We make industrial robots and sell them from a catalogue to paint shops that spray plastic car parts. These customers ask for a six-axis spray painting robot on a two-station swing table, so that one part can be loaded while another is painted.

1. Volume: 200 sets a year.
2. Nominal reach is 1,500 mm from the first axis to the wrist centre, with 10 kg at the tool flange (ISO 9409-1-40-4-M6).
3. The first axis turns at least 150 degrees each way.
4. It carries two automatic guns. Each needs paint, atomising air and trigger air through 8 mm hoses.
5. The usual part is a boot-lid spoiler, 1,360 mm long and 1.4 kg, with two 7 mm mounting holes 360 mm apart. It must turn while being painted.
6. The guns cross the part at 1 m/s.
7. Stations change over in 3 s at most. Table and work stay inside a 3 m circle meanwhile.
8. It works in a zone 1 booth, in overspray and thinner. Arm sealed to IP65.
9. Supply: 220 V, 5 kW. Clean dry air is available.
10. A power failure must not let the arm drop or lose its position.
11. The arm must also bolt to customers' existing pedestals: four M16 on a 320 mm square.
12. Complete mass without cabinet: at most 550 kg, for booth floors and hired lifting gear.
13. Making cost without cabinet: at most 18,000 euros.

We have machining, sheet metal, welding, painting, electrical and assembly shops. Nearby suppliers offer casting, forging, plastics moulding, gear cutting, heat treatment, plating and circuit boards, and we buy drives and bearings from distributors.

## Design

**What the spoiler and the booth ask for**

The part is long and light, so geometry and solvent vapour drive the design more than weight does. The arm must still hold 10 kg at full stretch. Two guns hang on a rod 88 mm beyond the flange, so I also size the wrist for 10 kg there.

**Robot in the middle of its own table**

A separate turntable in front of the robot would leave the robot outside the swing circle and use up reach. I put the arm on a fixed riser in the middle, and swing a ladder frame round it with a spindle 1,000 mm out at each end.

The work must lie crosswise during the swing. Lengthwise, a spoiler would reach 1,000 + 680 = 1,680 mm, a 3.36 m circle. Crosswise, the furthest point is the fixture rod at 1,000 + 350 = 1,350 mm, or 2.7 m.

The frame turns on a bought slewing ring with a 290 mm bore. The riser is bolted through the ring's fixed inner race to the table, so the arm's reactions bypass the balls. Cables and hoses rise through the bore.

At 80 degrees/s half a turn takes 2.25 s, plus about 0.2 s for ramps. Beyond each end stands a polyurethane block. It takes an estimated 56 J in 14 mm, with a peak of 2 x 56 / 0.014 = 8 kN.

**Arm proportions and the load on each axis**

The shoulder lies 170 mm forward of axis 1, the upper arm is 560 mm, and the forearm is 760 mm with a 120 mm offset. Stretched, that is 170 + 560 + 769 = 1,499 mm.

The upper arm stands on one side. A fork round the shoulder would need a second bearing and would enclose the motor barrel. Both large joints face the same side, so the forearm comes back into the plane of axis 1.

I allow 18 kg for the upper arm, 16 for the elbow, 9 for the forearm and 3 for the wrist, all to be weighed.

- Axis 1: about 59 kg m² at full stretch, brought to 148 degrees/s in 0.9 s, needs 59 x 2.58 / 0.9 = 169 N m plus the rotor's share. It has 490.
- Axis 2: 9.81 x (18 x 0.28 + 16 x 0.56 + 9 x 1.01 + 3 x 1.32 + 10 x 1.44) = 407 N m. It has 600, so a balancer would add cost for nothing.
- Axis 3: forearm, wrist and load need about 150 N m. It has 205.
- Axis 4: (1.27 - 0.5) x 80 x 0.8 = 49 N m, against about 21 with 10 kg at the gun rod.
- Axis 5: 10 x 9.81 x 0.198 = 19.4 N m at the gun rod, plus about 1.5 for the wrist. It has 22, which is the tightest margin: 5%, on a wrist still to be weighed. If that takes more than 22 - 19.4 = 2.6 N m, the load at the rod must come down.
- Axis 6: rated at 11 N m. It turns two guns of 0.46 kg, each 64 mm off centre.

Axes 1 to 3 use cycloidal reducers, and axes 4 to 6 strain-wave units with crossed roller bearings. Every motor has a brake and an absolute encoder. A lithium cell in the turret keeps the arm's turn counts.

**Explosion protection decides the inside**

Flameproof motors on every axis would be heavy where weight costs most, and dear. Instead the arm's housings form one pressurised enclosure round ordinary servos, which serves the cost aim. Each of six motor bays and two floor conduits gets 18 l/min, 144 in all. Five minutes flush the 34 litres about 21 times. Only the table's three drives are flameproof.

Paint therefore may not enter a housing. A hollow wrist would hide the hoses but bring paint lines inside, so I choose a plain roll-bend-roll wrist with all six hoses outside.

**Getting cables through the turning joints**

Axis 1 has a hollow reducer. Its motor stands 94 mm off centre and drives through a 20:74 gear pair, 120:1 in all. A fixed tube with a 43 mm bore carries two trunks and the purge air. Each trunk has over 700 mm to twist in: 165 degrees over 0.7 m is 236 degrees a metre, against 360 allowed.

Axis 4 is hollow too, with its motor beside it on a belt. A conduit runs through the hollow upper arm. The spindles' cables cross the swing in a chain lying on the frame's floor plate.

**The end of axis 1**

A soft steel pin in the turret, with a polyurethane bush, meets a lug in the base at 166.3 degrees. The bush takes slow bumps. At full speed the pin bends and is replaced, which is meant to spare the castings. Whether lug and boss stand its estimated 11 to 23 kN has to be worked out. Axes 2 to 6 are limited by the controller.

**Castings, turned pieces and welded stand**

At 200 a year, sand casting suits the hollow links, while die-casting tools would have few parts to pay for them. Links get draft, cored rooms and 3 mm of stock on machined faces.

The base is cast iron and the turret ductile iron, because the base stands still and the turret's weight lies close to axis 1. Beyond the shoulder everything cast is A356. Each kilogram at the elbow costs axis 2 another 0.56 x 9.81 = 5.5 N m, and iron weighs 2.7 times as much. The upper arm, elbow, forearm and fork are heat treated to T6. Round wrist pieces are turned from 6061-T6, and the tool flange from C45 steel.

The stand is S235 tube and laser-cut plate, welded, which needs no patterns and serves the cost aim. The ring's seats are milled after welding, since welding pulls plate out of flat. Ballast would eat into the mass limit, so eight M12 anchors hold the table against an emergency stop.

The table's legs are 696 mm long, so that the work rests 894 mm above the floor. On legs of 296 mm it would rest at 494, too low for a standing loader. The height costs the anchors little. Axis 2 can stop the upright arm with 1,500 N m, which pushes about 1.5 kN sideways at the shoulder, 1.235 m up: 1.5 + 1.5 x 1.235 = 3.4 kN m. Even without the set's own weight, the four anchors on the far side, on average 0.73 m from the tipping edge, take 3.4 / (4 x 0.73) = 1.2 kN each. An M12 anchor 80 mm deep in sound concrete holds several times that.

**Bought parts**

I buy motors, reducers, bearings, seals, belts, slewing ring, cable chain, connectors, purge valve, buffers and guns. Cover gaskets are FKM, which stands toluene and xylene but swells in ketones and esters. The customers must therefore be asked what their thinners contain, before the rubber is settled.

**Building and servicing it**

The ring's bed is welded to its beams and milled, then the table is welded, painted and anchored. The swing frame goes on its ring, then the riser. Base and turret are joined on the bench and bolted to the riser. Elbow and forearm are built as units and follow the upper arm in turn. Cables and air tubes go in and reducers are greased before the covers close.

Dowels clock the links, and gauges set the zeros. Reducer 1 can be regreased in place, because its old grease leaves by a plug in the front of the base. The purge valve comes off from below.

**Check against the brief**

- Volume: processes suit 200 a year.
- Reach: met as a nominal 1,500 mm. Axis 3 stops 6 degrees short of straight, which leaves 1,498 mm: 2 / 1,500 = 0.13% less.
- Payload: 10 kg at the flange is met on static torque. With 10 kg at the gun rod the axis 4 bearing needs 0.9 s ramps: an estimated 248 N m of tilt against 258. That is too close to count as met on allowed masses: once the links are weighed, the ramps must be worked out again. A brakes-only stop gives about 344, above its running limit, though under a quarter of its static rating. How many such stops it stands must be asked of its maker. To be tested.
- Tool flange: holes and pilot met, four M6 on 40 mm with a 25 mm pilot. But the rim is missed: it is 63 mm across, against 50 in the standard. Turned down to 50 it would cut into its own screws: will the buyer accept 63? If not, a longer flange with a 50 mm boss in front of the screw heads has to be worked out. Axis 5 leaves it (22 - 20.9) / 98.1 = 0.011 m, or 11 mm.
- Axis 1 travel: met, 165 degrees each way.
- Guns and hoses: met, with six 8 mm hoses. Whether their hanging loop follows axes 4 and 6 to both ends is to be tested.
- Spoiler: met, but only the spindle facing the robot may turn. At the loading station the work would strike the conduits.
- Gun speed: axis 1 gives 2.6 m/s at 1 m. Towards the spoiler's ends axes 2 and 3 must help, to be tested.
- Changeover: about 2.5 s by calculation, plus up to 0.3 s if the work must first turn crosswise, to be timed. Circle met, 2.7 m. But guarding the loader, who reaches into it, is missed: a light curtain fit for zone 1 must stop the swing until a reset from outside, and until then a safety-rated limit must keep the arm to the painting side. From full speed axis 1 runs on 148 x 0.9 / 2 = 67 degrees on its ramp, so the limit must watch speed as well as place. The curtain's place and the limit's angles and speeds have to be worked out from stopping distances, which are to be measured.
- Zone 1 and IP65: to be tested and certified. Resistance to overspray and thinner isn't shown while the gaskets' rubber is open.
- Supply: designed for 220 V and 5 kW, to be measured. The nine motors' ratings add up to 6.1 kW, so the draw over a painting cycle has to be worked out first, and capped by the controller if it passes 5.
- Power failure: brakes and absolute encoders on all nine axes. Holding to be tested.
- Pedestal: bolt pattern met, 18 mm holes on 320 mm. The purge valve hangs 23 mm below the foot, and the air tube that enters there needs about 41 mm with its bend, so directly on a closed top the arm would need an opening cut. A set for a pedestal therefore has two S235 bars in the box, 400 x 60 mm and 80 mm high, each with two 18 mm holes 320 mm apart, and four M16 x 120 screws. The bars lie under the left and right edges of the foot and leave room between them for valve, tube and a hand with a key. They weigh 30 kg together and lift the arm by 80 mm.
- Mass: met on paper. A first estimate is 430 kg, and a fuller one about 489. The first set is to be weighed.
- Cost: not costed, so the 18,000 euros stay open until every piece is priced. The purged arm, outside hoses and welded stand serve it.

Other trade-offs: the table's legs lift the arm with the work. Upright, it brings the gun rod 1,235 + 560 + 769 + 198 = 2,762 mm above the floor, so in a low booth the controller must limit axes 2 and 3. Screws at the forearm flanges and foot need an offset key. The turret has thick junctions, so the first castings should be sectioned.

The model that follows has no curtain, no arm limit and no 50 mm rim, and it leaves out the pedestal's two bars with their long screws. Curtain, arm limit, gasket rubber and costing hold up its release, and so does the buyer's answer on the flange.

design.py (build123d, millimetres) builds the pieces and their assembly, and ends with product, the parts list, where each made piece names the folder of its shop programs. Its other words: bodies: what moves as one, the first standing still; joins: how the copies of a body hold; joints: a tree, each at 0 in the pose drawn; after: joints that move first; couples: gears, screws, belts and cables; cables: drawn only; order: each copy with the way it comes from, and how far; show: about six seconds of the product at work; stands: false if it is held, hung or bolted down; mounted: what a wall, door or bench holds; yearly: how many are made in a year; spec: the ratings, loads, sizes and flows of such a product; drives: what moves each axis; tools: tool points with their payload; unit: two parts of one bought reducer or screw. Part 1 of 5:

FILE: design.py
"""Six-axis spray painting robot, 1,500 mm reach and 10 kg, on a two-station swing table."""

import math
from bisect import bisect
from functools import cache
from itertools import accumulate
from typing import NamedTuple

from build123d import *


# ------------------------------------------------------------------ axes and pose
SHOULDER_Y, SHOULDER_Z = 170, 325  # axis 2, from the middle of the mounting face
UPPER_ARM = 560  # axis 2 to axis 3
ELBOW_OFFSET, FOREARM = 120, 760  # axis 3 to axis 4, and along axis 4 to the wrist centre
WRIST = 110  # wrist centre to the tool flange
TURN, LEAN, DIP = -25, 50, 38  # turret; upper arm from upright; forearm below level
STOCK = 3  # machining stock on castings
GASKET, GASKET_GAP = 1.5, 1.2  # cover gaskets, free and squeezed
PLAY = 0.04  # off the diameter of a pilot
GRIP, PIN_GRIP = 0.02, 0.03  # off the diameter of a bearing's seat (N7), and of a hole that an m6 pin is pressed into
PIN_PLAY, PIN_L = 0.03, {3: 10, 4: 12, 6: 20, 8: 20}  # on the hole that a clocking pin slides into, and the pin's length
PIN_SUNK = 1  # the middle of a pin that a link holds lies this far inside it, so that the wrist body's pin passes between the fork's cheeks
PIN_SLOT = 2  # a clocking pin's slot is so much longer than wide
EDGE_BREAK = 0.5  # on cut edges that a hand meets, where the piece is too large to tumble
GAUGE_D, GAUGE_DEEP = 4, 6  # at the zero of axes 2 to 6 a two-pin gauge goes into a reamed hole on each side of the joint

# ------------------------------------------------------------------ bought drives
class Servo(NamedTuple):
    frame: float; corner: float; pcd: float; bolt: int; flange: float; pilot: float; pilot_h: float
    shaft: float; shaft_l: float; key: float; stator: float; brake: float; encoder: float; encoder_d: float
    plug_at: float; plug_out: float; grams: float


SERVO_1 = Servo(130, 165, 145, 8, 12, 110, 6, 22, 45, 6, 78, 42, 33, 80, 132, 0, 7400)
SERVO_2 = Servo(130, 165, 145, 8, 12, 110, 6, 22, 45, 6, 99, 45, 33, 80, 156, 0, 8900)
SERVO_3 = Servo(80, 104, 90, 5, 8, 70, 3, 19, 35, 6, 82, 40, 28, 60, 130, 12, 3100)
SERVO_4 = Servo(60, 80, 70, 4, 7, 50, 3, 14, 30, 5, 64, 31, 24, 42, 106, 0, 1600)
SERVO_5 = Servo(60, 80, 70, 4, 7, 50, 3, 14, 30, 5, 56, 35, 24, 42, 102, 0, 1300)
SERVO_6 = Servo(40, 54, 46, 3, 5, 30, 2.5, 8, 20, 3, 48, 30, 18, 34, 56, 3, 650)


class Reducer(NamedTuple):
    """Along its axis from the seat of its flange: the pilot lies behind, the output in front."""
    od: float; flange: float; pilot: float; behind: float; out_d: float; out: float; bore: float
    pcd: float; count: int; bolt: int; out_pcd: float; out_count: int; out_bolt: int; pin: int


REDUCER_1 = Reducer(222, 20, 182, 22, 150, 46, 66, 204, 8, 8, 118, 8, 10, 8)  # hollow cycloidal, size 50C
REDUCER_2 = Reducer(183, 18, 150, 38, 128, 32, 30, 168, 12, 8, 92, 8, 10, 8)  # cycloidal, size 60N
REDUCER_3 = Reducer(133, 18, 106, 30, 92, 32, 24, 121, 12, 6, 62, 8, 8, 6)  # cycloidal, size 25N
REDUCER_4 = Reducer(110, 12, 90, 26, 85, 20, 38, 101, 8, 4, 68, 8, 4, 4)  # hollow strain wave, size 25
REDUCER_5 = Reducer(79, 8, 60, 10, 56, 26, 14, 71, 6, 4, 30, 6, 4, 3)  # strain wave, size 17, with input shaft
REDUCER_6 = Reducer(79, 8, 60, 10, 58, 26, 8, 71, 6, 4, 50, 8, 4, 4)  # strain wave, size 17
STRAIN_WAVE = (REDUCER_4, REDUCER_5, REDUCER_6)
NOSE_D, NOSE_L = 63, 14  # bearing ring in front of the flange of both small reducers
GEAR_MODULE, PINION_TEETH, CENTRE_TEETH = 2, 20, 74
MOTOR_1_Y = -GEAR_MODULE * (PINION_TEETH + CENTRE_TEETH) / 2
PULLEY_TEETH, PULLEY_OD, PULLEY_FLANGE, PULLEY_HUB, PULLEY_W, PULLEY_START = 32, 49.8, 56, 8, 11, 11  # HTD 5M
BELT_W, BELT_4, BELT_5 = 9, 60, 120  # width and centre distances: HTD 280-5M and 400-5M


class Web(NamedTuple):
    """The wall close behind reducer 2 or 3: its face, the bearing and oil seal in it that the input gear runs in, and the bearing's circlip (groove, back, lugs)."""
    x: float; bearing: tuple; seal: tuple; circlip: tuple


WEB_2 = Web(108, (30, 47, 9), (30, 42, 7), (49.5, 4.4, 6.4))  # 61906
WEB_3 = Web(116, (25, 42, 9), (25, 37, 7), (44.5, 4.1, 5.9))  # 61905
WEB_T, WEB_BOSS, WEB_COLLAR, GREASE_FROM_WEB = 14, 20, 6, 7
CIRCLIP_T, CIRCLIP_GROOVE, CIRCLIP_EYE, CIRCLIP_GAP = 1.75, 1.85, 2.5, 10  # DIN 472, for bores of 47 and 42

# ------------------------------------------------------------------ base
FOOT, FOOT_T, FOOT_R, ANCHORS, ANCHOR_D = 400, 20, 40, 320, 18
DRUM_R, DRUM_H, DRUM_WALL = 197, 148, 9
BOX_W, BOX_Y, BOX_H = 210, -305, 140  # connector box
NECK_W, NECK_Y, NECK_R = 220, -218, 40  # its root stands a little proud, and blends into the drum
DECK_UNDER, DECK_TOP, HATCH_D, HATCH_DEEP = 36, 50, 300, 7
PLATE_W, PLATE_H, PLATE_T, PLATE_Z, PLUG_X = 196, 122, 4, 72, 46
TUBE_D, TUBE_BORE, TUBE_FLANGE, TUBE_TOP = 48, 43, 76, 168  # cable tube of axis 1
PURGE_D, PURGE_Y, PURGE_GLAND_D, PURGE_GLAND_L = 6, 9, 20, 22  # the purge air's tube, where it rises through axis 1, and its gland
MONITOR_Y, MONITOR_W, MONITOR_L, MONITOR_H, MONITOR_INLET = 85, 70, 44, 26, 20  # the purge air's outlet
DRAIN_D, DRAIN_Y, DRAIN_Z, DRAIN_DROP, DRAIN_STEM, DRAIN_NOSE = 8, 172, 36, 11, 8, 16  # the tube that leads the old grease of reducer 1 out, and its fittings
POWER_D, SIGNAL_D, TRUNK_AT, TRUNK_CLIP_AT, TRUNK_TOP = 12, 10, (7.5, -4), (64, -77), 320  # the trunks of axis 1
ZERO_Y, ZERO_LUG, ZERO_PIN = -206, 20, 6  # at the zero of axis 1 a pin goes through a lug on the turret into one on the base
STOP_R, STOP_Z, STOP_D, STOP_GRIP, STOP_HEAD, STOP_BOSS = 156, 146, 25, 0.05, (30, 3), (52, 40)  # the stop of axis 1 meets at 166.3 degrees
BUSH_D, BUSH_H, STOP_LUG_W, STOP_LUG_R, STOP_LUG_TOP = 50, 70, 24, 133, 110

# ------------------------------------------------------------------ turret, hood and shoulder cover
DISC_R, DISC_Z, DISC_T = 200, 150, 20
TUB_R, TUB_FLOOR, SEAM_Z, TURRET_WALL = 190, 162, 235, 8
TUB_PLAN = [(-168, -200), (250, -200), (250, 215), (-40, 215), (-134, 80)]  # the flats on the left side
ROOF_Z, ROOF_SLOPE, ROOF_BEVEL, ROOF_TOP = 388, 0.42, (34, 36), 410  # over axis 1; rise toward the shoulder; high, wide; highest
HOOD_Y, HOOD_LEAN, HOOD_WALL = 45, 8, 5
HOOD_GAP, STRIP_T, STRIP_W, LIP_W, LIP_T = 3.4, 5, 6, 12, 5  # the seam over the roof, the sponge strip that seals it, and the lip on each side of it
BUTTRESSES = [[(-130, -15), (-164, -25, 6), (-164, -85, 6), (-130, -92)], [(110, -140), (142, -139, 4), (166, -111, 40), (181, -83, 4), (160, -76)]]  # ribs on the tub
LASHINGS, LASHING_D, LASHING_Z = [(-182, 26), (-178, -54)], 20, 174  # bosses on the disc for the transport bracket; screws blank them
HOOD_SCREWS = [(-139, -60), (-98, -146), (98, -146), (175, -24)]
BARREL_R, LOBE_R, LOBE_OUT, LOBE_ANGLE = 94, 48, 95, -115
SHOULDER_LEFT, SHOULDER_END, SEAT_X = -140, -238, 160  # cover seam, cover end, seat of reducers 2 and 3
REDUCER_1_Z, MOTOR_1_Z, MOTOR_2_X = 96, 165, -50
CENTRE_BEARING, CENTRE_BEARING_Z, CENTRE_RELIEF, CENTRE_SEAL = (60, 78, 10), 140, (73, 1), (TUBE_D, 62, 7)  # 61812
CENTRE_FOOT_Z, CENTRE_FLOAT = 88, 0.3  # the centre gear stands on a second 61812 in the carrier, and has its end float under the turret's shoulder
GLAND_X, GLAND_Z, CONDUIT_Y, GLAND_D, GLAND_L, CONDUIT_D = 196, 203, 64, 32, 24, 24
SIDE_PAD_L, SIDE_PAD_H, SIDE_PAD_Y, STRAP_Y = 164, 50, 7, 10  # the pad for the conduit, the hose clamp and the upper arm's earth strap
HOSES_Y, HOSES_Z, CLAMP_L, CLAMP_W, CLAMP_H, CLAMP_SCREWS = -45, 213, 57, 30, 42, 40  # DIN 3015, group 4
BOARD_AT, BOARD_W, BOARD_L, BOARD_R, BOARD_HOLES = (-80, 16, 170), 80, 80, 3, 70
BOARD_HEADERS, HEADER_H = {"trunk": (0, -24), "arm": (-1, 2), "motor 1": (14, 14), "motor 2": (-13, 14), "cell arm": (0, 29), "cell 1": (14, 29), "cell 2": (-13, 29)}, 7
CELL_LEAD_D = 3
BLOCK_1_AT, BLOCK_H = (108, -55, 170), 22
BRANCH_D, MANIFOLD_1_AT, MANIFOLD_W, MANIFOLD_H = 4, (44, 18, 170), 14, 20  # the purge air's branches
TURRET_PORTS = {"out": (-20, PURGE_D), "motor 1": (-6, BRANCH_D), "motor 2": (6, BRANCH_D), "in": (20, PURGE_D)}  # place and diameter
BRACKETS_AT, BRACKET_Z, BRACKET_W, BRACKET_L, BRACKET_H, BRACKET_T = [(95, -12, 0), (-93, -27, 180)], 170, 16, 36, 90, 3  # they hold the trunks over their plugs

# ------------------------------------------------------------------ upper arm: rows along it, z outward from the hub faces
ARM_X, ARM_PARTING, ARM_WALL, ARM_WEB = 180, 32, 7, 28
ARM_FULL = (3.6, 7)
ARM_ROWS = [(x, -half, half, 7, high, ARM_FULL, ARM_PARTING) for x, half, high in
            [(-103, 103, 118), (20, 102, 118), (130, 90, 108), (280, 76, 96), (420, 73, 100), (540, 76, 110), (636, 76, 110)]]
ARM_ENDS = dict(start=103, end=76)
HUB_R, HUB_MOUTH_R, HUB_NOTCH = (99, 73), (64, 47), (135, 105)  # shoulder end, elbow end
NOTCH_W, HUB_HOLLOW = 44, 17

# ------------------------------------------------------------------ elbow
ELBOW_R, ELBOW_LEFT, ELBOW_END, MOTOR_3_X = 67, -95, -174, -10
HEAD = [(52, 0, 58), (0, 0, 66), (-52, 0, 58)]  # the box round axis 4
HEAD_REAR, HEAD_END, HEAD_FRONT, HEAD_WALL = -55, -100, 96, 6
MOTOR_4_Y, MOTOR_PLATE_T, PLATE_EAR = 28, 6, 39
GLAND_2 = (116, -22, ELBOW_OFFSET)
BLOCK_2_X, MANIFOLD_2_X = 56, 79
HEAD_PORTS = {"motor 3": (-24, BRANCH_D), "motor 5": (-14, BRANCH_D), "in": (0, PURGE_D), "motor 6": (14, BRANCH_D), "motor 4": (24, BRANCH_D)}

# ------------------------------------------------------------------ forearm and wrist
HUB_D, HUB_FROM, HUB_FACE, HUB_SPIGOT, ROOT_PCD = 132, 98, 128, 92, 118
FOREARM_R, FOREARM_WALL, FOREARM_END, FLANGE_T = (52, 42), 6, 575, 12
COLLAR_D, COLLAR_SPIGOT, COLLAR_PCD = 112, 72, 99
GUIDE_D, GUIDE_BORE, GUIDE_COLLAR, GUIDE_FROM = 27, 23, 42, 30  # cable guide of axis 4
FORK = [(0, 0, 52), (-125, 0, 56)]  # side outline, from the wrist centre
FORK_SIDE, FORK_GAP, FORK_THROAT, FORK_COVER = 70, 37, -76, 26
FORK_SCREWS = [(46, 0), (-55, 47), (-55, -47), (-152, 41), (-152, -41)]
REDUCER_5_X, MOTOR_5_X = -58, -58
BODY_D, BODY_FLAT, BODY_REAR, BODY_FRONT, BODY_POCKET = 88, 35.5, -48, 58, (48, 54)
MOTOR_6_Z, REDUCER_6_Z, CAP_END = 56, 74, 87
WRIST_BEARING = (40, 52, 7)  # 61808
TOOL_D, TOOL_PCD, TOOL_PILOT = 63, 40, 25  # ISO 9409-1-40-4-M6
POST_D, POST_L, POST_FLANGE, ROD_Z, ROD_D, GUN_ROD_L, GUN_X, GUN_TILT = 28, 104, 10, 88, 12, 270, 64, 20
HOSE_D = 8
WRIST_CLIP_AT, WRIST_CLIP_D, POST_EARTH_Z = (-62, 15), 12, 45

# ------------------------------------------------------------------ table, riser, swing frame and stations
TABLE_W, TABLE_L, TABLE_H, TABLE_T, TABLE_LIP = 1180, 760, 720, 12, 10  # so high that the work rests 894 above the floor, for a standing loader
LEG, LEG_WALL, RAIL_H, LOW_RAIL_Z, BEAM_X = 80, 4, 50, 95, 180
PAD, PAD_T, PAD_BOLTS = 146, 12, 54
LEG_X, LEG_Y = (TABLE_W - LEG) / 2 - TABLE_LIP, (TABLE_L - LEG) / 2 - TABLE_LIP
RING_BORE, RING_RACE, RING_H, RING_STEP, RING_PCDS = 290, 400, 48, 5, (325, 450)  # slewing ring
RING_RECESS, SWING_PILOT = 1.5, 80  # the ring's seats and the drive's bore are machined after welding
BED_LEFT, BED_RIGHT, BED_W, BED_HOLE, BED_GAP = -210, 366, 440, 240, 0.5  # the plate that carries both, let into the table top
RING_Z = TABLE_H - RING_RECESS
SWING_MODULE, RING_TEETH, SWING_TEETH, SWING_FACE, SWING_SHAFT = 5, 100, 18, 28, 25
SWING_X = SWING_MODULE * (RING_TEETH + SWING_TEETH) / 2
GUARD_W, GUARD_L, GUARD_H, GUARD_T, GUARD_FOOT, GUARD_X = 124, 96, 41, 2, 22, SWING_X + 11
RISER_D, RISER_T, RISER_FLANGE_T, RISER_PLATE_T, MOUNT_Z = 380, 6, 12, 18, 910
FLANGE_FACING, PLATE_FACING, FLANGE_BORE = 3, 2, 260  # the riser's ends are faced after welding, which leaves a spigot for the slewing ring
WINDOW_W, WINDOW_H, WINDOW_Z, WINDOW_ANGLE = 130, 46, 856, -112
HOSE_WINDOW, LEAD_WINDOW = (44, 36, 852, -14), (40, 44, 790, 12)  # the same four sizes; the second is a notch in the drum's foot
RISER_Z = RING_Z + RING_H - RING_STEP
SPIDER_T, SPIDER_LEFT, BAR, BAR_WALL = 10, -270, 50, 3
FRAME_Z = RING_Z + RING_H - RING_RECESS + SPIDER_T  # underside of the swing frame's tubes
FRAME_W, FRAME_L, LADDER_W, LADDER_END, STATION_L = 860, 570, 460, 1160, 320
STATION_Y, STATION_T, PAN_T, PAN_DEEP, PAN_SCREWS = LADDER_END - STATION_L / 2, 5, 2, 24, 200
STATION_Z = FRAME_Z + BAR + STATION_T
LADDER_X = (LADDER_W - BAR) / 2
LEAD_D, LEAD_HOLE, LEAD_DROP = 10, 16, 4  # each spindle's cable goes through the frame's end into a ladder arm
LEAD_Y, LEAD_X = 915, -115  # where it comes out inside the station, and its plug on the drive
LEAD_CLIPS_AT = [(115, -215, -90), (-115, -215, -90), (-237, -130, 180), (-237, 130, 180)]  # they hold the front spindle's cable to the spider
# The cable chain lies on its side on the spider. Its inner run winds backward onto the drum, so its links bend both ways. In the swing's 180 degrees
# its bend rolls back by 72, and its outer run shortens from 427 to 47 mm
CHAIN_T, CHAIN_H, CHAIN_ROOM, CHAIN_BEND, CHAIN_END = 23, 36, (17, 25), 50, 20
CHAIN_INNER = RISER_D / 2 + CHAIN_T / 2 + 0.5
CHAIN_OUTER = CHAIN_INNER + 2 * CHAIN_BEND
CHAIN_FIXED, CHAIN_TURN, CHAIN_MOVING = 27, 41, -40  # degrees: its bracket on the drum, its bend, and its end on the spider
TROUGH_FROM, TROUGH_ARC, TROUGH_H, TROUGH_T = -37, 82, 30, 3  # the wall that guides its outer run
EARTH_D, EARTH_AT, RISER_EARTH_AT, SPIDER_EARTH_AT = 4, (-112, 70), (165, -45), (138, -208)  # studs on table, riser (radius, angle) and swing frame
CLIP_ARM, CLIP_FROM, BRUSH_T = 13, 32, 1.2  # P-clips, and the earthing rings of the spindles
DOG_R, DOG_ANGLE, DOG_W, DOG_T, DOG_L, OVERRUN = 460, 32.5, 45, 20, 41, 2  # the swing meets a buffer 2 degrees beyond each end of its range
BUFFER_L, BUFFER_W, BUFFER_H, BUFFER_Z, BUFFER_SCREWS, STOP_POST_T = 60, 50, 26, 18, 28, 20
SPINDLE_DISC, SPINDLE_D, SPINDLE_H, SPINDLE_SHAFT, FIXTURE_ROD_Z, FIXTURE_ROD_L = 90, 50, 50, 20, 37, 700
FIXTURE_L, FIXTURE_W, FIXTURE_T = 400, 50, 6
SWITCH_AT, SWITCH_LEAD_AT, SWITCH_HOLE = (-418, 60), (-391, 60), 12

PITCH = {3: 0.5, 4: 0.7, 5: 0.8, 6: 1, 8: 1.25, 10: 1.5, 12: 1.75, 16: 2, 20: 1.5, 32: 1.5}
CLEAR = {3: 3.4, 4: 4.5, 5: 5.5, 6: 6.6, 8: 9, 10: 11, 12: 13.5, 16: 18}
HEAD_D = {3: 5.5, 4: 7, 5: 8.5, 6: 10, 8: 13, 10: 16, 16: 24}
UP = (Align.CENTER, Align.CENTER, Align.MIN)
CUT = Mode.SUBTRACT


# ================================================================== planes, outlines and features
def across_x(x, y=0, z=0):
    return Plane((x, y, z), (0, 1, 0), (1, 0, 0))


def across_y(y, x=0, z=0):
    return Plane((x, y, z), (1, 0, 0), (0, 1, 0))


def across_z(z, x=0, y=0):
    return Plane((x, y, z), (1, 0, 0), (0, 0, 1))


def polar(r, angle):
    return r * math.cos(math.radians(angle)), r * math.sin(math.radians(angle))


def bolt_circle(pcd, count, start=0):
    return [polar(pcd / 2, start + 360 * k / count) for k in range(count)]


def corners(w, h):
    return [(w / 2, h / 2), (-w / 2, h / 2), (-w / 2, -h / 2), (w / 2, -h / 2)]


def oblong(w, h, r, x=0, y=0):
    """The corner circles of a rounded rectangle."""
    return [(x + a, y + b, r) for a, b in corners(w - 2 * r, h - 2 * r)]


def grown(circles, by):
    return [(x, y, r + by) for x, y, r in circles]


def hull(circles):
    """The face inside a band drawn round circles (x, y, r), given anticlockwise."""
    if len(circles) == 1:
        x, y, r = circles[0]
        return Face(Wire.make_circle(r, Plane((x, y, 0))))
    ways = []
    for (x, y, r), (u, v, s) in zip(circles, circles[1:] + circles[:1]):
        ways.append(math.degrees(math.atan2(v - y, u - x) - math.acos((r - s) / math.hypot(u - x, v - y))))
    on = lambda c, angle: Vector(c[0], c[1]) + Vector(*polar(c[2], angle))
    edges = []
    for k, c in enumerate(circles):
        a, b = ways[k - 1], ways[k]
        edges.append(Edge.make_three_point_arc(on(c, a), on(c, a + (b - a) % 360 / 2), on(c, b)))
        edges.append(Edge.make_line(on(c, b), on(circles[(k + 1) % len(circles)], b)))
    return Face(Wire(edges))


def outline(points):
    """The face inside a polygon; a third number rounds that corner."""
    face = Face(Wire.make_polygon([(*p[:2], 0) for p in points]))
    for p in points:
        if len(p) > 2:
            face = face.fillet_2d(p[2], [face.vertices().sort_by_distance((*p[:2], 0))[0]])
    return face


def turn(profile, plane=Plane.XY, mode=Mode.ADD):
    """Revolves a profile of (radius, height) about the plane's normal."""
    side = Plane(plane.origin, plane.x_dir, -plane.y_dir)
    revolve(side * outline(profile), Axis(plane.origin, plane.z_dir), mode=mode)


def barrel(d, start, end, plane=Plane.XY, mode=Mode.ADD):
    with Locations(plane.offset(min(start, end))):
        Cylinder(d / 2, abs(end - start), align=UP, mode=mode)


def prism(face, start, end, plane=Plane.XY, mode=Mode.ADD):
    extrude(plane.offset(start) * face, end - start, dir=plane.z_dir, mode=mode)


def block(x0, x1, y0, y1, z0, z1, mode=Mode.ADD):
    with Locations(((x0 + x1) / 2, (y0 + y1) / 2, (z0 + z1) / 2)):
        Box(abs(x1 - x0), abs(y1 - y0), abs(z1 - z0), mode=mode)


def drafted(circles, levels, plane=Plane.XY, round_at=()):
    """A solid through one outline at several (height, inset) levels; round_at: (height, radius) of edges to round."""
    solid = Solid.make_loft([(Pos(0, 0, z) * hull(grown(circles, -inset))).outer_wire() for z, inset in levels], ruled=True)
    for z, radius in round_at:
        solid = solid.fillet(radius, [e for e in solid.edges() if all(abs((e @ t).Z - z) < 1e-4 for t in (0, 0.5, 1))])
    return plane * solid


class Holes(NamedTuple):
    """A pattern of holes. Their mouths lie on face and look along side; kind: drill, tap, tap through, ream or ream through; sink: a countersink's diameter."""
    face: Plane; side: int; spots: list; d: float; depth: float; kind: str = "drill"; head: tuple = (); sink: float = 0

    def places(self, lift=0):
        flip = Rot(180 * (self.side < 0), 0, 0)
        return [self.face.location * Pos(u, v, self.side * lift) * flip for u, v in self.spots]

    def threads(self):
        return [{"male": False, "d": self.d, "pitch": PITCH[self.d], "from": list(a.position), "to": list(b.position)}
                for a, b in zip(self.places(), self.places(-self.depth))]

    def cut(self):
        steps = [(self.d, self.depth), *([self.head] if self.head else [])]
        if self.kind == "tap":
            steps.append((self.d - PITCH[self.d], self.depth + 3 * PITCH[self.d]))
        if self.sink:
            with Locations(*self.places(-self.sink / 2)):
                Cone(0, self.sink / 2, self.sink / 2, align=UP, mode=CUT)
        for d, depth in steps:
            with Locations(*self.places(-depth)):
                Cylinder(d / 2, depth, align=UP, mode=CUT)


class Seat(NamedTuple):
    """A round recess with a lead-in, centred on face; fit: it is finished to H7."""
    face: Plane; side: int; d: float; depth: float; lead: float = 0.6; fit: bool = True

    def cut(self):
        r, s = self.d / 2, self.side
        mouth = [(r, -s * self.lead), (r + self.lead, 0)] if self.lead else [(r, 0)]
        turn([(0, -s * self.depth), (r, -s * self.depth), *mouth, (0, 0)], self.face, CUT)


class Flat(NamedTuple):
    """A machined face: inside its outline all that stands above it, up to high, is taken off. keep: the diameter of a spigot that stays."""
    face: Plane; side: int; circles: list; high: float = STOCK + 1; keep: float = 0

    def cut(self):
        face = hull(self.circles) - hull([(0, 0, self.keep / 2)]) if self.keep else hull(self.circles)
        prism(face, 0, self.side * self.high, self.face, CUT)


class Slot(NamedTuple):
    """A blind slot between two circles on face, with a lead-in; its flanks are finished to H7."""
    face: Plane; side: int; circles: list; depth: float; lead: float = 0.4

    def cut(self):
        prism(hull(self.circles), 0, -self.side * self.depth, self.face, CUT)
        add(drafted(self.circles, [(-2 * self.side * self.lead, self.lead), (0, -self.lead)], self.face), mode=CUT)


def machine(*features):
    for feature in features:
        feature.cut()


def case_spots(r):
    return bolt_circle(r.pcd, r.count, 180 / r.count)


def output_spots(r):
    return bolt_circle(r.out_pcd, r.out_count, 180 / r.out_count)


def pin_spots(r):
    return [(-r.out_pcd / 2, 0)]


def pin_fits(r):
    """The holes for a clocking pin, in the link and in the reducer. No anvil reaches behind a strain-wave unit's output, so there the link holds the pin."""
    return (r.pin - PIN_GRIP, r.pin + PIN_PLAY) if r in STRAIN_WAVE else (r.pin + PIN_PLAY, r.pin - PIN_GRIP)


def pin_hole(face, side, r, depth):
    """Takes the pin that clocks a link on its reducer."""
    return Holes(face, side, pin_spots(r), pin_fits(r)[0], depth, "ream through")


def pin_slot(face, side, r):
    """The same on the two large reducers: it points at the axis, so that the pilot alone centres the link, and the pin only clocks it."""
    return Slot(face, side, [(u + s * PIN_SLOT / 2, v, pin_fits(r)[0] / 2) for u, v in pin_spots(r) for s in (1, -1)], PIN_L[r.pin] / 2 + 1)


def radial(plane, r, angle):
    """The face that touches a barrel whose axis is the plane's normal."""
    return Plane(plane.from_local_coords((*polar(r, angle), 0)), plane.z_dir, plane.from_local_coords((*polar(1, angle), 0)) - plane.origin)


def radial_ports(plane, r, angles, wall, d=10):
    return [Holes(radial(plane, r, a), 1, [(0, 0)], d, wall, "tap through") for a in angles]


def gauge_hole(plane, r, angle):
    return Holes(radial(plane, r, angle), 1, [(0, 0)], GAUGE_D, GAUGE_DEEP, "ream")


def web_outline(w, r):
    """The cored way from the dry side of a web, through its boss and the circlip's collar, to the grease chamber; it widens for the bearing's seat."""
    hole, seat, boss = w.bearing[0] / 2 - 2, w.bearing[1] / 2 - STOCK, w.bearing[1] / 2 + 7
    step, mouth = w.x - w.bearing[2] - w.seal[2] + STOCK, w.x + WEB_COLLAR
    return [(r, w.x - WEB_T, 5), (boss + 6, w.x - WEB_T), (boss, w.x - WEB_BOSS), (hole, w.x - WEB_BOSS), (hole, step), (seat, step + seat - hole), (seat, mouth),
            (boss - 1, mouth), (boss, w.x, 2), (r, w.x, 2)]


def web_seats(w, at):
    """The seats of bearing and seal, and the bore behind them."""
    (d, od, wide), (_, seal, deep) = w.bearing, w.seal
    return (Seat(at(w.x + WEB_COLLAR), 1, od - GRIP, wide + WEB_COLLAR), Seat(at(w.x - wide), 1, seal, deep),
            Seat(at(w.x - wide - deep), 1, d + 3, WEB_BOSS - wide - deep + 1, 0, False))


def web_groove(w, at):
    """Takes the circlip that keeps the bearing in its seat."""
    return Seat(at(w.x + CIRCLIP_GROOVE), 1, w.circlip[0], CIRCLIP_GROOVE, 0, False)


def motor_spots(s, angle=0):
    return bolt_circle(s.pcd, 4, 45 + angle)


def motor_pad(s, angle=0):
    """The outline that a 20 mm cutter clears for a motor's flange."""
    a = s.frame / 2 - 8.5
    r = s.corner / 2 - 9
    half = math.degrees(math.acos(a / r))
    return [(*polar(r, angle + 90 * k + t), 10.5) for k in range(4) for t in (half, 90 - half)]


# ------------------------------------------------------------------ sculpted bodies
def section(x, y0, y1, z0, z1, n, mid, slope):
    """The outline across X at x: y0 to y1 wide at height mid, z0 to z1 high; n says how full it is above and below."""
    y, half, edges = (y0 + y1) / 2, (y1 - y0) / 2, []
    for high, power in zip((z1 - mid, z0 - mid), n):
        lean = min(slope * abs(high), 0.6 * half)
        turns = [k * math.pi / 400 for k in range(401)]
        rise = [abs(math.sin(t)) ** (2 / power) if 0 < k < 400 else 0 for k, t in enumerate(turns)]
        fine = [Vector(x, y + (half - lean * r) * math.copysign(abs(math.cos(t)) ** (2 / power), math.cos(t)), mid + high * r) for t, r in zip(turns, rise)]
        run = [0, *accumulate((b - a).length for a, b in zip(fine, fine[1:]))]
        spots = [(bisect(run, s := run[-1] * k / 12) - 1, s) for k in range(1, 12)]
        points = [fine[0], *(fine[i] + (fine[i + 1] - fine[i]) * ((s - run[i]) / (run[i + 1] - run[i])) for i, s in spots), fine[-1]]
        ways = [Vector(0, -lean, way * high).normalized() * (run[-1] / 12) for way in (1, -1)]
        edges.append(Edge.make_spline(points, ways, parameters=list(range(13)), scale=False))
    return Wire(edges)


def rounded(row, depth):
    """Rows that close an end as a barrel about Z."""
    x, y0, y1, z0, z1, n, mid = row
    shares = (0.12, 0.2, 0.3, 0.4, 0.5, 0.6, 0.7, 0.8, 0.87, 0.93, 0.97, 0.99, 1)
    return [(x + depth * (1 - math.sqrt(1 - f * f)), y0 * f, y1 * f, mid + (z0 - mid) * high, mid + (z1 - mid) * high, n, mid)
            for f in shares for high in [1 - (1 - f) ** 4 * 1.3]]


def even(rows):
    """Rows at even steps, on curves that pass through the given ones and never overshoot them."""
    flat = [(*r[:5], *r[5], r[6]) for r in rows]
    steps = [math.hypot(b[0] - a[0], max(abs(v - u) for u, v in zip(a[1:5], b[1:5]))) for a, b in zip(flat, flat[1:])]
    rates = [[(v - u) / h for u, v in zip(a, b)] for a, b, h in zip(flat, flat[1:], steps)]
    slopes = [rates[0], *([2 * p * q / (p + q) if p * q > 0 else 0 for p, q in zip(a, b)] for a, b in zip(rates, rates[1:])), rates[-1]]
    out, count = [], min(max(round(sum(steps) / 15), 20), 40)
    for i in range(count):
        s, k = i * sum(steps) / (count - 1), 0
        while k < len(steps) - 1 and s > steps[k]:
            s, k = s - steps[k], k + 1
        t, h = s / steps[k], steps[k]
        r = [(1 + 2 * t) * (1 - t) ** 2 * a + t * (1 - t) ** 2 * h * p + t * t * (3 - 2 * t) * b + t * t * (t - 1) * h * q
             for a, b, p, q in zip(flat[k], flat[k + 1], slopes[k], slopes[k + 1])]
        out.append((*r[:5], (r[5], r[6]), r[7]))
    return out


def sculpted(rows, wall=0, start=None, end=None, draft=2):
    """A smooth solid along X through rows (x, y0, y1, z0, z1, n, mid); with wall, the room inside it. start, end: depth of a round end."""
    rows = [(x, y0 + wall, y1 - wall, z0 + wall, z1 - wall, n, mid) for x, y0, y1, z0, z1, n, mid in rows]
    first, last = rows[0], rows[-1]
    rows = even([*(rounded((first[0] + wall, *first[1:]), start - wall) if start else [first]), *rows[1:-1],
                 *(rounded((last[0] - wall, *last[1:]), wall - end)[::-1] if end else [last])])
    near = [(rows[max(k - 1, 0)], rows[min(k + 1, len(rows) - 1)]) for k in range(len(rows))]
    steep = [min(math.hypot(1, abs(b[2] - a[2]) / (b[0] - a[0])), 4) for a, b in near]
    return Solid.make_loft([section(*r, math.tan(math.radians(draft)) * s) for r, s in zip(rows, steep)])


# ================================================================== base
BASE_SOLE = Flat(across_z(0), -1, oblong(FOOT + 90, FOOT / 2 - BOX_Y + 90, 45, 0, (FOOT / 2 + BOX_Y) / 2))
BASE_RIM = Flat(across_z(DRUM_H), 1, [(0, 0, DRUM_R + 3)])
BASE_HATCH = Seat(across_z(0), -1, HATCH_D + 44, HATCH_DEEP, 0, False)
HATCH_TAPS = Holes(across_z(HATCH_DEEP), -1, bolt_circle(HATCH_D + 22, 12, 15), 4, 7, "tap")
DECK_PAD = Flat(across_z(DECK_UNDER), -1, [(0, 0, 80)])
DECK_BORE = Seat(across_z(DECK_UNDER), -1, TUBE_D, DECK_TOP - DECK_UNDER + 6)
DECK_HOLES = Holes(across_z(DECK_UNDER), -1, output_spots(REDUCER_1), 11, DECK_TOP - DECK_UNDER + 6)
DECK_TUBE_TAPS = Holes(across_z(DECK_UNDER), -1, bolt_circle(TUBE_FLANGE - 12, 3, 90), 4, 9, "tap")
DECK_TOP_PAD = Flat(across_z(DECK_TOP + 4), 1, [(0, 0, 90)])
DECK_SEAT = Seat(across_z(DECK_TOP + 4), 1, REDUCER_1.out_d, 4)
DECK_PIN = pin_slot(across_z(DECK_TOP), 1, REDUCER_1)
DECK_OUTLET = Holes(across_z(DECK_UNDER), -1, [(0, REDUCER_1.out_pcd / 2)], 10, DECK_TOP - DECK_UNDER + 6, "tap through")  # for the old grease of reducer 1
DRUM_OUTLET = Holes(across_y(DRUM_R, 0, DRAIN_Z), 1, [(0, 0)], 10, DRUM_R - DRAIN_Y, "tap through")  # where it leaves the base; plugged in use
BASE_LUG = Flat(across_z(DRUM_H, 0, ZERO_Y), 1, [(0, 0, ZERO_LUG / 2 + 4)])
BASE_ZERO = Holes(BASE_LUG.face, 1, [(0, 0)], ZERO_PIN, 8, "ream")
DECK_DRAINS = Holes(across_z(DECK_UNDER + 2), -1, bolt_circle(240, 4, 45), 10, 22, "tap through")  # plugged in use
ANCHOR_HOLES = Holes(across_z(0), -1, corners(ANCHORS, ANCHORS), ANCHOR_D, FOOT_T + 2)
ANCHOR_SPOTS = [Flat(across_z(FOOT_T - 2), 1, [(x, y, 17)], 8) for x, y in ANCHOR_HOLES.spots]
DOWEL_SPOTS = [(ANCHORS / 2 - 40, ANCHORS / 2 + 20), (40 - ANCHORS / 2, -ANCHORS / 2 - 20)]
BASE_DOWELS = Holes(across_z(0), -1, DOWEL_SPOTS, 12.2, FOOT_T + 3)  # with room for the riser's pins, which are drilled in a jig
BOX_FACE = Flat(across_y(BOX_Y, 0, BOX_H / 2), -1, oblong(BOX_W + 20, BOX_H + 24, 12), STOCK + 3)
PLATE_SPOTS = [(x, v) for x in (-88, 0, 88) for v in (-53, 53)]
BOX_TAPS = Holes(across_y(BOX_Y, 0, PLATE_Z), -1, PLATE_SPOTS, 5, 9, "tap")
BOX_WINDOW = (156, 88)


def neck_plan(z, inset):
    """The root of the connector box at one height, with its blends into the drum."""
    w, r = NECK_W / 2 - inset, DRUM_R - 0.4 - inset
    face = (outline([(-w, NECK_Y + inset, 3), (w, NECK_Y + inset, 3), (w, 0), (-w, 0)]) + hull([(0, 0, r)])).face()
    face = face.fillet_2d(NECK_R + inset, [v for v in face.vertices() if -r < v.Y < -w])
    return (Pos(0, 0, z) * (face & hull(oblong(NECK_W + NECK_R, 200, 1, 0, NECK_Y))).face()).outer_wire()


@cache
def base_outer():
    with BuildPart() as p:
        turn([(0, -STOCK), (290, -STOCK), (290, FOOT_T), (DRUM_R, FOOT_T, 10), (DRUM_R - 2.5, DRUM_H + STOCK), (0, DRUM_H + STOCK)])
        add(drafted(oblong(FOOT, FOOT, FOOT_R), [(-STOCK, 0), (DRUM_H + 10, 3.2)]), mode=Mode.INTERSECT)
        rear = BOX_Y - STOCK - 2.5
        add(drafted(oblong(BOX_W + 4, -100 - rear, 10, 0, (rear - 100) / 2), [(-STOCK, 0), (BOX_H, 2.6)], round_at=[(BOX_H, 4)]))
        add(Solid.make_loft([neck_plan(-STOCK, -0.4), neck_plan(BOX_H + 2, 2.4)], ruled=True))
        add(drafted([(0, ZERO_Y, ZERO_LUG / 2), (0, 8 - DRUM_R, ZERO_LUG / 2)], [(BOX_H - 2, -0.4), (DRUM_H + STOCK, 0)]))
    return p.part


@cache
def base_room():
    """Cable room under the deck, reducer bay above it, and the inside of the connector box."""
    r = DRUM_R - DRUM_WALL - 2
    with BuildPart() as p:
        add(drafted(oblong(BOX_W - 16, 140, 8, 0, BOX_Y + 84), [(9, 0), (BOX_H - 9, 2.2)]))
        barrel(2 * DRUM_R - 2, 0, DRUM_H, mode=CUT)
        prism(hull(oblong(110, 26, 8)), 0, 90, across_y(-235, 0, 32))
        prism(hull(oblong(*BOX_WINDOW, 10)), -20, 20, across_y(BOX_Y, 0, PLATE_Z))
        turn([(0, -20), (HATCH_D / 2, -20), (HATCH_D / 2, 18), (r, 18, 6), (r, 56, 6), (100, DECK_UNDER + 1), (80, DECK_UNDER + 1), (76, DECK_UNDER - STOCK),
              (20, DECK_UNDER - STOCK), (20, DECK_TOP + 6), (84, DECK_TOP + 6), (90, DECK_TOP + 1), (100, DECK_TOP + 1), (r, 68, 6), (r, DRUM_H + 20), (0, DRUM_H + 20)])
        prism(hull(oblong(STOP_LUG_W, r + 6 - STOP_LUG_R, 6, 0, -(r + 6 + STOP_LUG_R) / 2)), DECK_TOP + 2, STOP_LUG_TOP, mode=CUT)  # the stop lug of axis 1
        prism(hull(oblong(26, r + 6 - DRAIN_Y, 5, 0, (r + 6 + DRAIN_Y) / 2)), 16, 60, mode=CUT)  # the boss of the grease outlet
    return p.part


def make_base():
    with BuildPart() as p:
        add(base_outer())
        add(base_room(), mode=CUT)
        machine(DECK_DRAINS, BASE_SOLE, BASE_HATCH, HATCH_TAPS, DECK_PAD, DECK_BORE, DECK_HOLES, DECK_TUBE_TAPS, DECK_OUTLET, ANCHOR_HOLES, BASE_DOWELS)
        machine(BASE_RIM, BASE_LUG, BASE_ZERO, DECK_TOP_PAD, DECK_SEAT, DECK_PIN, *ANCHOR_SPOTS)
        machine(BOX_FACE, BOX_TAPS, DRUM_OUTLET)
    return p.part


# ================================================================== turret, hood and shoulder cover
def on_shoulder(x):
    return across_x(x, SHOULDER_Y, SHOULDER_Z)


def on_seam(gap=0):
    """The leaning face of the turret's collar, or a plane so far behind it."""
    return Plane((0, HOOD_Y, SEAM_Z + STOCK), (1, 0, 0), (0, *polar(1, 180 - HOOD_LEAN))).offset(gap)


PEAR = [(0, 0, BARREL_R - 1), (*polar(LOBE_OUT, LOBE_ANGLE), LOBE_R)]
PEAR_SCREWS = [*(polar(BARREL_R - 10, LOBE_ANGLE + a) for a in (90, 180, 270)), polar(LOBE_OUT + LOBE_R - 10, LOBE_ANGLE)]
TURRET_FOOT = Flat(across_z(REDUCER_1_Z), -1, [(0, 0, 134)])
TURRET_SEAT_1 = Seat(across_z(REDUCER_1_Z), -1, REDUCER_1.pilot, REDUCER_1.behind + 1, 1)
TURRET_TAPS_1 = Holes(across_z(REDUCER_1_Z), -1, case_spots(REDUCER_1), 8, 17, "tap")
CEILING = Flat(across_z(CENTRE_BEARING_Z), -1, [(0, 0, 50)])
CEILING_BEARING = Seat(across_z(CENTRE_BEARING_Z), -1, *CENTRE_BEARING[1:])  # H7: the outer ring stands still under its load and slides in; the inner one is pressed on the centre gear
CEILING_RELIEF = Seat(CEILING_BEARING.face.offset(CEILING_BEARING.depth), -1, *CENTRE_RELIEF, 0, False)  # keeps the shoulder off the inner ring
CEILING_SEAL = Seat(CEILING_RELIEF.face.offset(CEILING_RELIEF.depth), -1, *CENTRE_SEAL[1:])
CEILING_BORE = Seat(CEILING_SEAL.face.offset(CEILING_SEAL.depth), -1, TUBE_D + 4, 11, 0, False)
TURRET_ZERO = Holes(across_z(DISC_Z + DISC_T - 4, 0, ZERO_Y), 1, [(0, 0)], ZERO_PIN, DISC_T - 4, "ream through")
STOP_PAD = Flat(across_z(STOP_Z, 0, STOP_R), -1, [(0, 0, STOP_BOSS[0] / 2 + 2)])
STOP_SEAT = Seat(STOP_PAD.face, -1, STOP_D, STOP_BOSS[1] - 5)
LASHING_TAPS = Holes(across_z(LASHING_Z), 1, LASHINGS, 8, 15, "tap")
COLLAR_FACE = Flat(on_seam(), 1, oblong(2 * TUB_R + 30, 200, 1, 0, 100))
HOOD_SEAT = Flat(across_z(SEAM_Z), 1, oblong(2 * TUB_R + 30, TUB_R + HOOD_Y + 16, 10, 0, (HOOD_Y - TUB_R - 16) / 2), STOCK + 2)
HOOD_TAPS = Holes(across_z(SEAM_Z), 1, HOOD_SCREWS, 6, 12, "tap")
MOTOR_1_PAD = Flat(across_z(MOTOR_1_Z, 0, MOTOR_1_Y), 1, motor_pad(SERVO_1))
MOTOR_1_SEAT = Seat(MOTOR_1_PAD.face, 1, SERVO_1.pilot, SERVO_1.pilot_h + 1)
PINION_POCKET = Seat(across_z(MOTOR_1_Z - SERVO_1.pilot_h - 1, 0, MOTOR_1_Y), 1, 50, 42, 0, False)
MOTOR_1_TAPS = Holes(MOTOR_1_PAD.face, 1, motor_spots(SERVO_1), 8, 15, "tap")
GREASE_1 = Holes(across_z(TUB_FLOOR), 1, [(62, 30), (20, 62)], 10, TUB_FLOOR - CENTRE_BEARING_Z + 1, "tap through")
BOARD_TAPS = Holes(across_z(BOARD_AT[2], *BOARD_AT[:2]), 1, corners(BOARD_HOLES, BOARD_HOLES), 3, 8, "tap")
BLOCK_SPOTS = [(0, -34), (0, 34)]
BLOCK_1_TAPS = Holes(across_z(BLOCK_1_AT[2], *BLOCK_1_AT[:2]), 1, BLOCK_SPOTS, 4, 8, "tap")
MANIFOLD_1_TAPS = Holes(across_z(MANIFOLD_1_AT[2], *MANIFOLD_1_AT[:2]), 1, BLOCK_SPOTS, 4, 8, "tap")
BRACKET_SPOTS = [(0, BRACKET_L - 17), (0, BRACKET_L - 6)]
BRACKET_TAPS = [Holes(across_z(BRACKET_Z, x, y).rotated((0, 0, angle)), 1, BRACKET_SPOTS, 4, 8, "tap") for x, y, angle in BRACKETS_AT]
SHOULDER_RIGHT = Flat(on_shoulder(SEAT_X), 1, [(0, 0, BARREL_R + 2)], 10)
TURRET_SEAT_2 = Seat(on_shoulder(SEAT_X), 1, REDUCER_2.pilot, REDUCER_2.behind + 1, 1)
TURRET_TAPS_2 = Holes(on_shoulder(SEAT_X), 1, case_spots(REDUCER_2), 8, 19, "tap")
GLAND_1_PAD = Flat(across_x(GLAND_X, 0, GLAND_Z), 1, grown(oblong(SIDE_PAD_L, SIDE_PAD_H, 8, SIDE_PAD_Y), 4), STOCK + 2)
GLAND_1_TAP = Holes(GLAND_1_PAD.face, 1, [(CONDUIT_Y, 0)], GLAND_D, 36, "tap through")
CLAMP_SPOTS = [(-CLAMP_SCREWS / 2, 0), (CLAMP_SCREWS / 2, 0)]
TURRET_CLAMP_TAPS = Holes(across_x(GLAND_X, HOSES_Y, HOSES_Z), 1, CLAMP_SPOTS, 6, 10, "tap")
TURRET_EARTH_TAP = Holes(GLAND_1_PAD.face, 1, [(STRAP_Y, 0)], 6, 8, "tap")
SHOULDER_FACE = Flat(on_shoulder(SHOULDER_LEFT), -1, grown(PEAR, 4))
SHOULDER_TAPS = Holes(on_shoulder(SHOULDER_LEFT), -1, PEAR_SCREWS, 6, 12, "tap")
MOTOR_2_PAD = Flat(on_shoulder(MOTOR_2_X), -1, motor_pad(SERVO_2, LOBE_ANGLE))
MOTOR_2_SEAT = Seat(MOTOR_2_PAD.face, -1, SERVO_2.pilot, SERVO_2.pilot_h + 1)
MOTOR_2_TAPS = Holes(MOTOR_2_PAD.face, -1, motor_spots(SERVO_2, LOBE_ANGLE), 8, 15, "tap")
WEB_2_SEATS, WEB_2_GROOVE = web_seats(WEB_2, on_shoulder), web_groove(WEB_2, on_shoulder)
GREASE_2 = radial_ports(on_shoulder(WEB_2.x + GREASE_FROM_WEB), BARREL_R + 1.5, (35, -25), 14)
TURRET_GAUGE = gauge_hole(on_shoulder(SEAT_X - 10), BARREL_R + 0.5, 0)


def tub_plan(inset=0):
    """The turret's plan: round, with two flats on the left."""
    flats = Face(outline(TUB_PLAN).outer_wire().offset_2d(-inset, kind=Kind.INTERSECTION)) if inset else outline(TUB_PLAN)
    face = (flats & Rot(0, 0, 180) * hull([(0, 0, TUB_R - inset)])).face()
    return face.fillet_2d(62 - inset, face.vertices())


@cache
def dome(wall=0):
    """The shape that the hood shares with the turret's collar; with wall, the room inside it."""
    knee, top = ROOF_Z - ROOF_BEVEL[0] - wall * 0.4, ROOF_Z - wall * 1.1
    levels = [(140, 1 + wall), (knee, 8 + wall), (top, 8 + ROOF_BEVEL[1] + wall * 0.4)]
    solid = Solid.make_loft([(Pos(0, 0, z) * tub_plan(inset)).outer_wire() for z, inset in levels], ruled=True)
    solid = solid.fillet(20 - wall, [e for e in solid.edges() if min(e.start_point().Z, e.end_point().Z) > 150 and abs(e.start_point().Z - e.end_point().Z) < 1e-4])
    with BuildPart() as p:
        add(solid.transform_geometry(Matrix([[1, 0, 0, 0], [0, 1, 0, 0], [0, ROOF_SLOPE, 1, 0]])))
        block(-250, 250, -250, 250, SEAM_Z - 4 - wall, ROOF_TOP - wall, Mode.INTERSECT)
    return p.part


def hood_space(gap, low):
    """All that lies behind the collar's face, above a height."""
    with BuildPart() as p:
        prism(outline(corners(460, 560)), gap, 320, on_seam())
        block(-230, 230, -230, 230, low, SEAM_Z + 210, Mode.INTERSECT)
    return p.part


def seam_band(front, back, low):
    return hood_space(front, low) - hood_space(back, low)


@cache
def seam_lips():
    """The lips inside collar and hood, which widen both faces of the seam."""
    return seam_band(-LIP_T, HOOD_GAP + LIP_T, SEAM_Z - 8) - dome(LIP_W)

@cache
def shoulder_barrel():
    with BuildPart() as p:
        turn([(0, SHOULDER_LEFT - STOCK), (BARREL_R, SHOULDER_LEFT - STOCK), (BARREL_R + 3, 0), (BARREL_R, SEAT_X + STOCK), (0, SEAT_X + STOCK)], on_shoulder(0))
        add(drafted(PEAR, [(SHOULDER_LEFT - STOCK, 0.3), (-20, -1.9)], on_shoulder(0)))
    return p.part


@cache
def turret_outer():
    with BuildPart() as p:
        prism(tub_plan(), DISC_Z + 5, SEAM_Z + STOCK)
        for rib in BUTTRESSES:
            prism(outline(rib), DISC_Z + 5, SEAM_Z + STOCK)
        for x, y in LASHINGS:
            barrel(LASHING_D, DISC_Z + 5, LASHING_Z, across_z(0, x, y))
        turn([(0, DISC_Z), (DISC_R, DISC_Z), (DISC_R, DISC_Z + DISC_T - 1, 8), (100, DISC_Z + DISC_T + 4), (0, DISC_Z + DISC_T + 4)])
        add(dome())
        add(shoulder_barrel())
        prism(hull([(0, ZERO_Y, ZERO_LUG / 2), (0, 14 - DISC_R, ZERO_LUG / 2)]), DISC_Z, DISC_Z + TURRET_ZERO.depth)
        add(drafted(grown(GLAND_1_PAD.circles, -4), [(150, -2), (GLAND_X + STOCK, 0)], across_x(0, 0, GLAND_Z)))
        turn([(0, REDUCER_1_Z - STOCK), (116, REDUCER_1_Z - STOCK), (116, 124), (100, 134), (100, DISC_Z + 1), (0, DISC_Z + 1)])  # reducer boss
        barrel(68, 106, DISC_Z + 1, across_z(0, 0, MOTOR_1_Y))
        barrel(170, 139, DISC_Z + 1, across_z(0, 0, MOTOR_1_Y))
        barrel(STOP_BOSS[0], STOP_Z - STOCK, DISC_Z + 1, across_z(0, 0, STOP_R))
    return p.part


@cache
def turret_room():
    """Wiring bay under the hood, motor bay, the dry room round the input gear, and both grease chambers."""
    with BuildPart() as bay:
        prism(tub_plan(TURRET_WALL), TUB_FLOOR, SEAM_Z - 8)
        add(dome(TURRET_WALL))
        add(seam_lips() & dome(1), mode=CUT)
        add(shoulder_barrel(), mode=CUT)
        prism(hull([(0, STOP_R, STOP_BOSS[0] / 2), (0, TUB_R, STOP_BOSS[0] / 2)]), TUB_FLOOR - 1, STOP_Z + STOP_BOSS[1], mode=CUT)
        barrel(2 * BARREL_R + 18, SEAT_X - 12, SEAT_X + 30, on_shoulder(0), CUT)
        for x, y in HOOD_SCREWS:
            barrel(24, TUB_FLOOR - 1, SEAM_Z + 20, across_z(0, x, y), CUT)
        prism(hull(grown(motor_pad(SERVO_1), -0.5)), 0, MOTOR_1_Z + STOCK, across_z(0, 0, MOTOR_1_Y), CUT)
        for holes in (BOARD_TAPS, BLOCK_1_TAPS, MANIFOLD_1_TAPS, *BRACKET_TAPS):
            with Locations(*holes.places(-12)):
                Cylinder(5, 12, align=UP, mode=CUT)
    with BuildPart() as motor:
        prism(hull(grown(PEAR, -7)), SHOULDER_LEFT - 20, MOTOR_2_X - STOCK, on_shoulder(0))
        add(drafted([(*polar(LOBE_OUT + 10, LOBE_ANGLE), 31)], [(MOTOR_2_X - STOCK - 1, 0), (-30, 1)], on_shoulder(0), [(-30, 6)]))  # evens the lobe's wall
        for u, v in PEAR_SCREWS:
            barrel(19, SHOULDER_LEFT - 21, SHOULDER_LEFT + 22, across_x(0, SHOULDER_Y + u, SHOULDER_Z + v), CUT)
    with BuildPart() as p:
        add([bay.part, motor.part])
        add(hood_space(STOCK, SEAM_Z + STOCK))
        prism(hull(oblong(50, 56, 10)), 0, 60, across_y(62, -92, 240))  # cable window between the bays
        turn([(0, MOTOR_2_X - 10), (23, MOTOR_2_X - 10), (23, MOTOR_2_X + 24), (BARREL_R - 8, MOTOR_2_X + 24, 8), *web_outline(WEB_2, BARREL_R - 9),
              (BARREL_R - 9, SEAT_X - 39, 3), (72, SEAT_X - 30), (72, SEAT_X + 20), (0, SEAT_X + 20)], on_shoulder(0))
        prism(hull(oblong(70, 50, 12)), 0, 40, across_y(62, 32, SHOULDER_Z - 10))  # opens the dry room to the purge air
        turn([(0, REDUCER_1_Z - 20), (88, REDUCER_1_Z - 20), (88, 116), (82, 116), (82, CENTRE_BEARING_Z + 2, 4), (50, CENTRE_BEARING_Z + 2), (46, CENTRE_BEARING_Z - STOCK),
              (23, CENTRE_BEARING_Z - STOCK), (23, MOTOR_1_Z + 8), (0, MOTOR_1_Z + 8)])
    return p.part


def make_turret():
    with BuildPart() as p:
        add(turret_outer())
        add(turret_room(), mode=CUT)
        machine(TURRET_FOOT, TURRET_SEAT_1, TURRET_TAPS_1, CEILING, CEILING_BEARING, CEILING_RELIEF, CEILING_SEAL, CEILING_BORE, STOP_PAD, STOP_SEAT)
        machine(HOOD_SEAT, HOOD_TAPS, MOTOR_1_PAD, MOTOR_1_SEAT, PINION_POCKET, MOTOR_1_TAPS, GREASE_1, BOARD_TAPS, BLOCK_1_TAPS, *BRACKET_TAPS, TURRET_ZERO)
        machine(SHOULDER_RIGHT, TURRET_SEAT_2, TURRET_TAPS_2, *WEB_2_SEATS, WEB_2_GROOVE, GLAND_1_PAD, GLAND_1_TAP, TURRET_CLAMP_TAPS, TURRET_EARTH_TAP, *GREASE_2, TURRET_GAUGE)
        machine(SHOULDER_FACE, SHOULDER_TAPS, MOTOR_2_PAD, MOTOR_2_SEAT, MOTOR_2_TAPS)
        machine(COLLAR_FACE, MANIFOLD_1_TAPS, LASHING_TAPS)
    return p.part


def scallops(face, side, spots, width, high, centre=(0, 0)):
    """A groove down the outside of a cover to each screw's seat."""
    out = lambda u, v: (Vector(u, v) - Vector(*centre)).normalized() * 14
    return [Flat(face, side, [(u, v, width / 2), (u + out(u, v).X, v + out(u, v).Y, width / 2)], high) for u, v in spots]


HOOD_Z, HOOD_EAR = SEAM_Z + GASKET_GAP, 30
HOOD_RIM = Flat(across_z(HOOD_Z), -1, oblong(2 * TUB_R + 30, TUB_R + HOOD_Y + 40, 10, 0, (HOOD_Y - TUB_R) / 2), 7)
HOOD_FACE = Flat(on_seam(HOOD_GAP), -1, oblong(2 * TUB_R + 30, 220, 10, 0, 90))
HOOD_HOLES = Holes(across_z(HOOD_Z), -1, HOOD_SCREWS, 6.6, HOOD_EAR + 1)
HOOD_SCALLOPS = scallops(across_z(HOOD_Z + HOOD_EAR), 1, HOOD_SCREWS, 17, 104)


@cache
def hood_outer():
    return Part() + (dome() & hood_space(HOOD_GAP - STOCK, SEAM_Z - STOCK))


@cache
def hood_room():
    with BuildPart() as p:
        add(dome(HOOD_WALL))
        add(seam_lips(), mode=CUT)
        for x, y in HOOD_SCREWS:
            barrel(28, SEAM_Z - 10, 420, across_z(0, x, y), CUT)
    return p.part


def make_hood():
    with BuildPart() as p:
        add(hood_outer())
        add(hood_room(), mode=CUT)
        machine(HOOD_RIM, HOOD_FACE, HOOD_HOLES, *HOOD_SCALLOPS)
    return p.part


def make_hood_strip():
    """Squeezed by 32% between the two milled faces."""
    squeeze, edge = (STRIP_T - HOOD_GAP) / 2, (LIP_W - STRIP_W) / 2
    with BuildPart() as p:
        add(seam_band(-squeeze, HOOD_GAP + squeeze, SEAM_Z))
        add(dome(edge), mode=Mode.INTERSECT)
        add(dome(edge + STRIP_W), mode=CUT)
    return p.part


class Cover(NamedTuple):
    """A cast cup on z = 0: outline, height, bevel (high, wide) round its end, and screws that lie in scallops."""
    circles: list; high: float; bevel: tuple; spots: list; bolt: int; ear: float; scallop: float; wall: float = 5; centre: tuple = (0, 0)

    def outer(self):
        lean = (self.high - self.bevel[0]) * 0.025
        return drafted(self.circles, [(-STOCK, -0.08), (self.high - self.bevel[0], lean), (self.high, lean + self.bevel[1])],
                       round_at=[(self.high - self.bevel[0], 10), (self.high, 8)])

    def room(self):
        knee, w = self.high - self.bevel[0] - self.wall * 0.4, self.wall
        with BuildPart() as p:
            add(drafted(self.circles, [(-STOCK - 1, w), (knee, w + knee * 0.025), (self.high - w, w * 0.5 + knee * 0.025 + self.bevel[1])]))
            for u, v in self.spots:
                barrel(self.scallop + 8, -10, self.high, across_z(0, u, v), CUT)
        return p.part

    def rim(self):
        return Flat(Plane.XY, -1, grown(self.circles, 4))

    def holes(self):
        return Holes(Plane.XY, -1, self.spots, CLEAR[self.bolt], self.ear + 1)

    def seats(self):
        return scallops(across_z(self.ear), 1, self.spots, self.scallop, self.high - self.ear + 1, self.centre)

    def make(self):
        with BuildPart() as p:
            add(self.outer())
            add(self.room(), mode=CUT)
            machine(self.rim(), self.holes(), *self.seats())
        return p.part


def mirrored(items):
    """The same outline or spots as seen from the other side."""
    return [(i[0], -i[1], *i[2:]) for i in items][::-1]


ELBOW_SCREWS = [polar(ELBOW_R - 9, a) for a in (0, 180, 270)]
HEAD_OUTLINE = [HEAD[0], HEAD[1], HEAD[2], HEAD[1]]
HEAD_SCREWS = corners(40, 110)
SHOULDER_COVER = Cover(mirrored(PEAR), SHOULDER_LEFT - SHOULDER_END - GASKET_GAP, (20, 22), mirrored(PEAR_SCREWS), 6, 20, 15)
ELBOW_COVER = Cover([(0, 0, ELBOW_R - 0.5)], ELBOW_LEFT - ELBOW_END - GASKET_GAP, (16, 16), mirrored(ELBOW_SCREWS), 5, 20, 12)
REAR_COVER = Cover(grown(HEAD_OUTLINE, -1.5), HEAD_REAR - HEAD_END - GASKET_GAP, (20, 18), HEAD_SCREWS, 5, 10, 12)
WRIST_COVER = Cover(grown(FORK, -0.5), FORK_COVER - GASKET_GAP, (17, 15), FORK_SCREWS, 4, 8, 9, 3.5, (-70, 0))


def make_shoulder_cover():
    return SHOULDER_COVER.make()


def make_elbow_cover():
    return ELBOW_COVER.make()
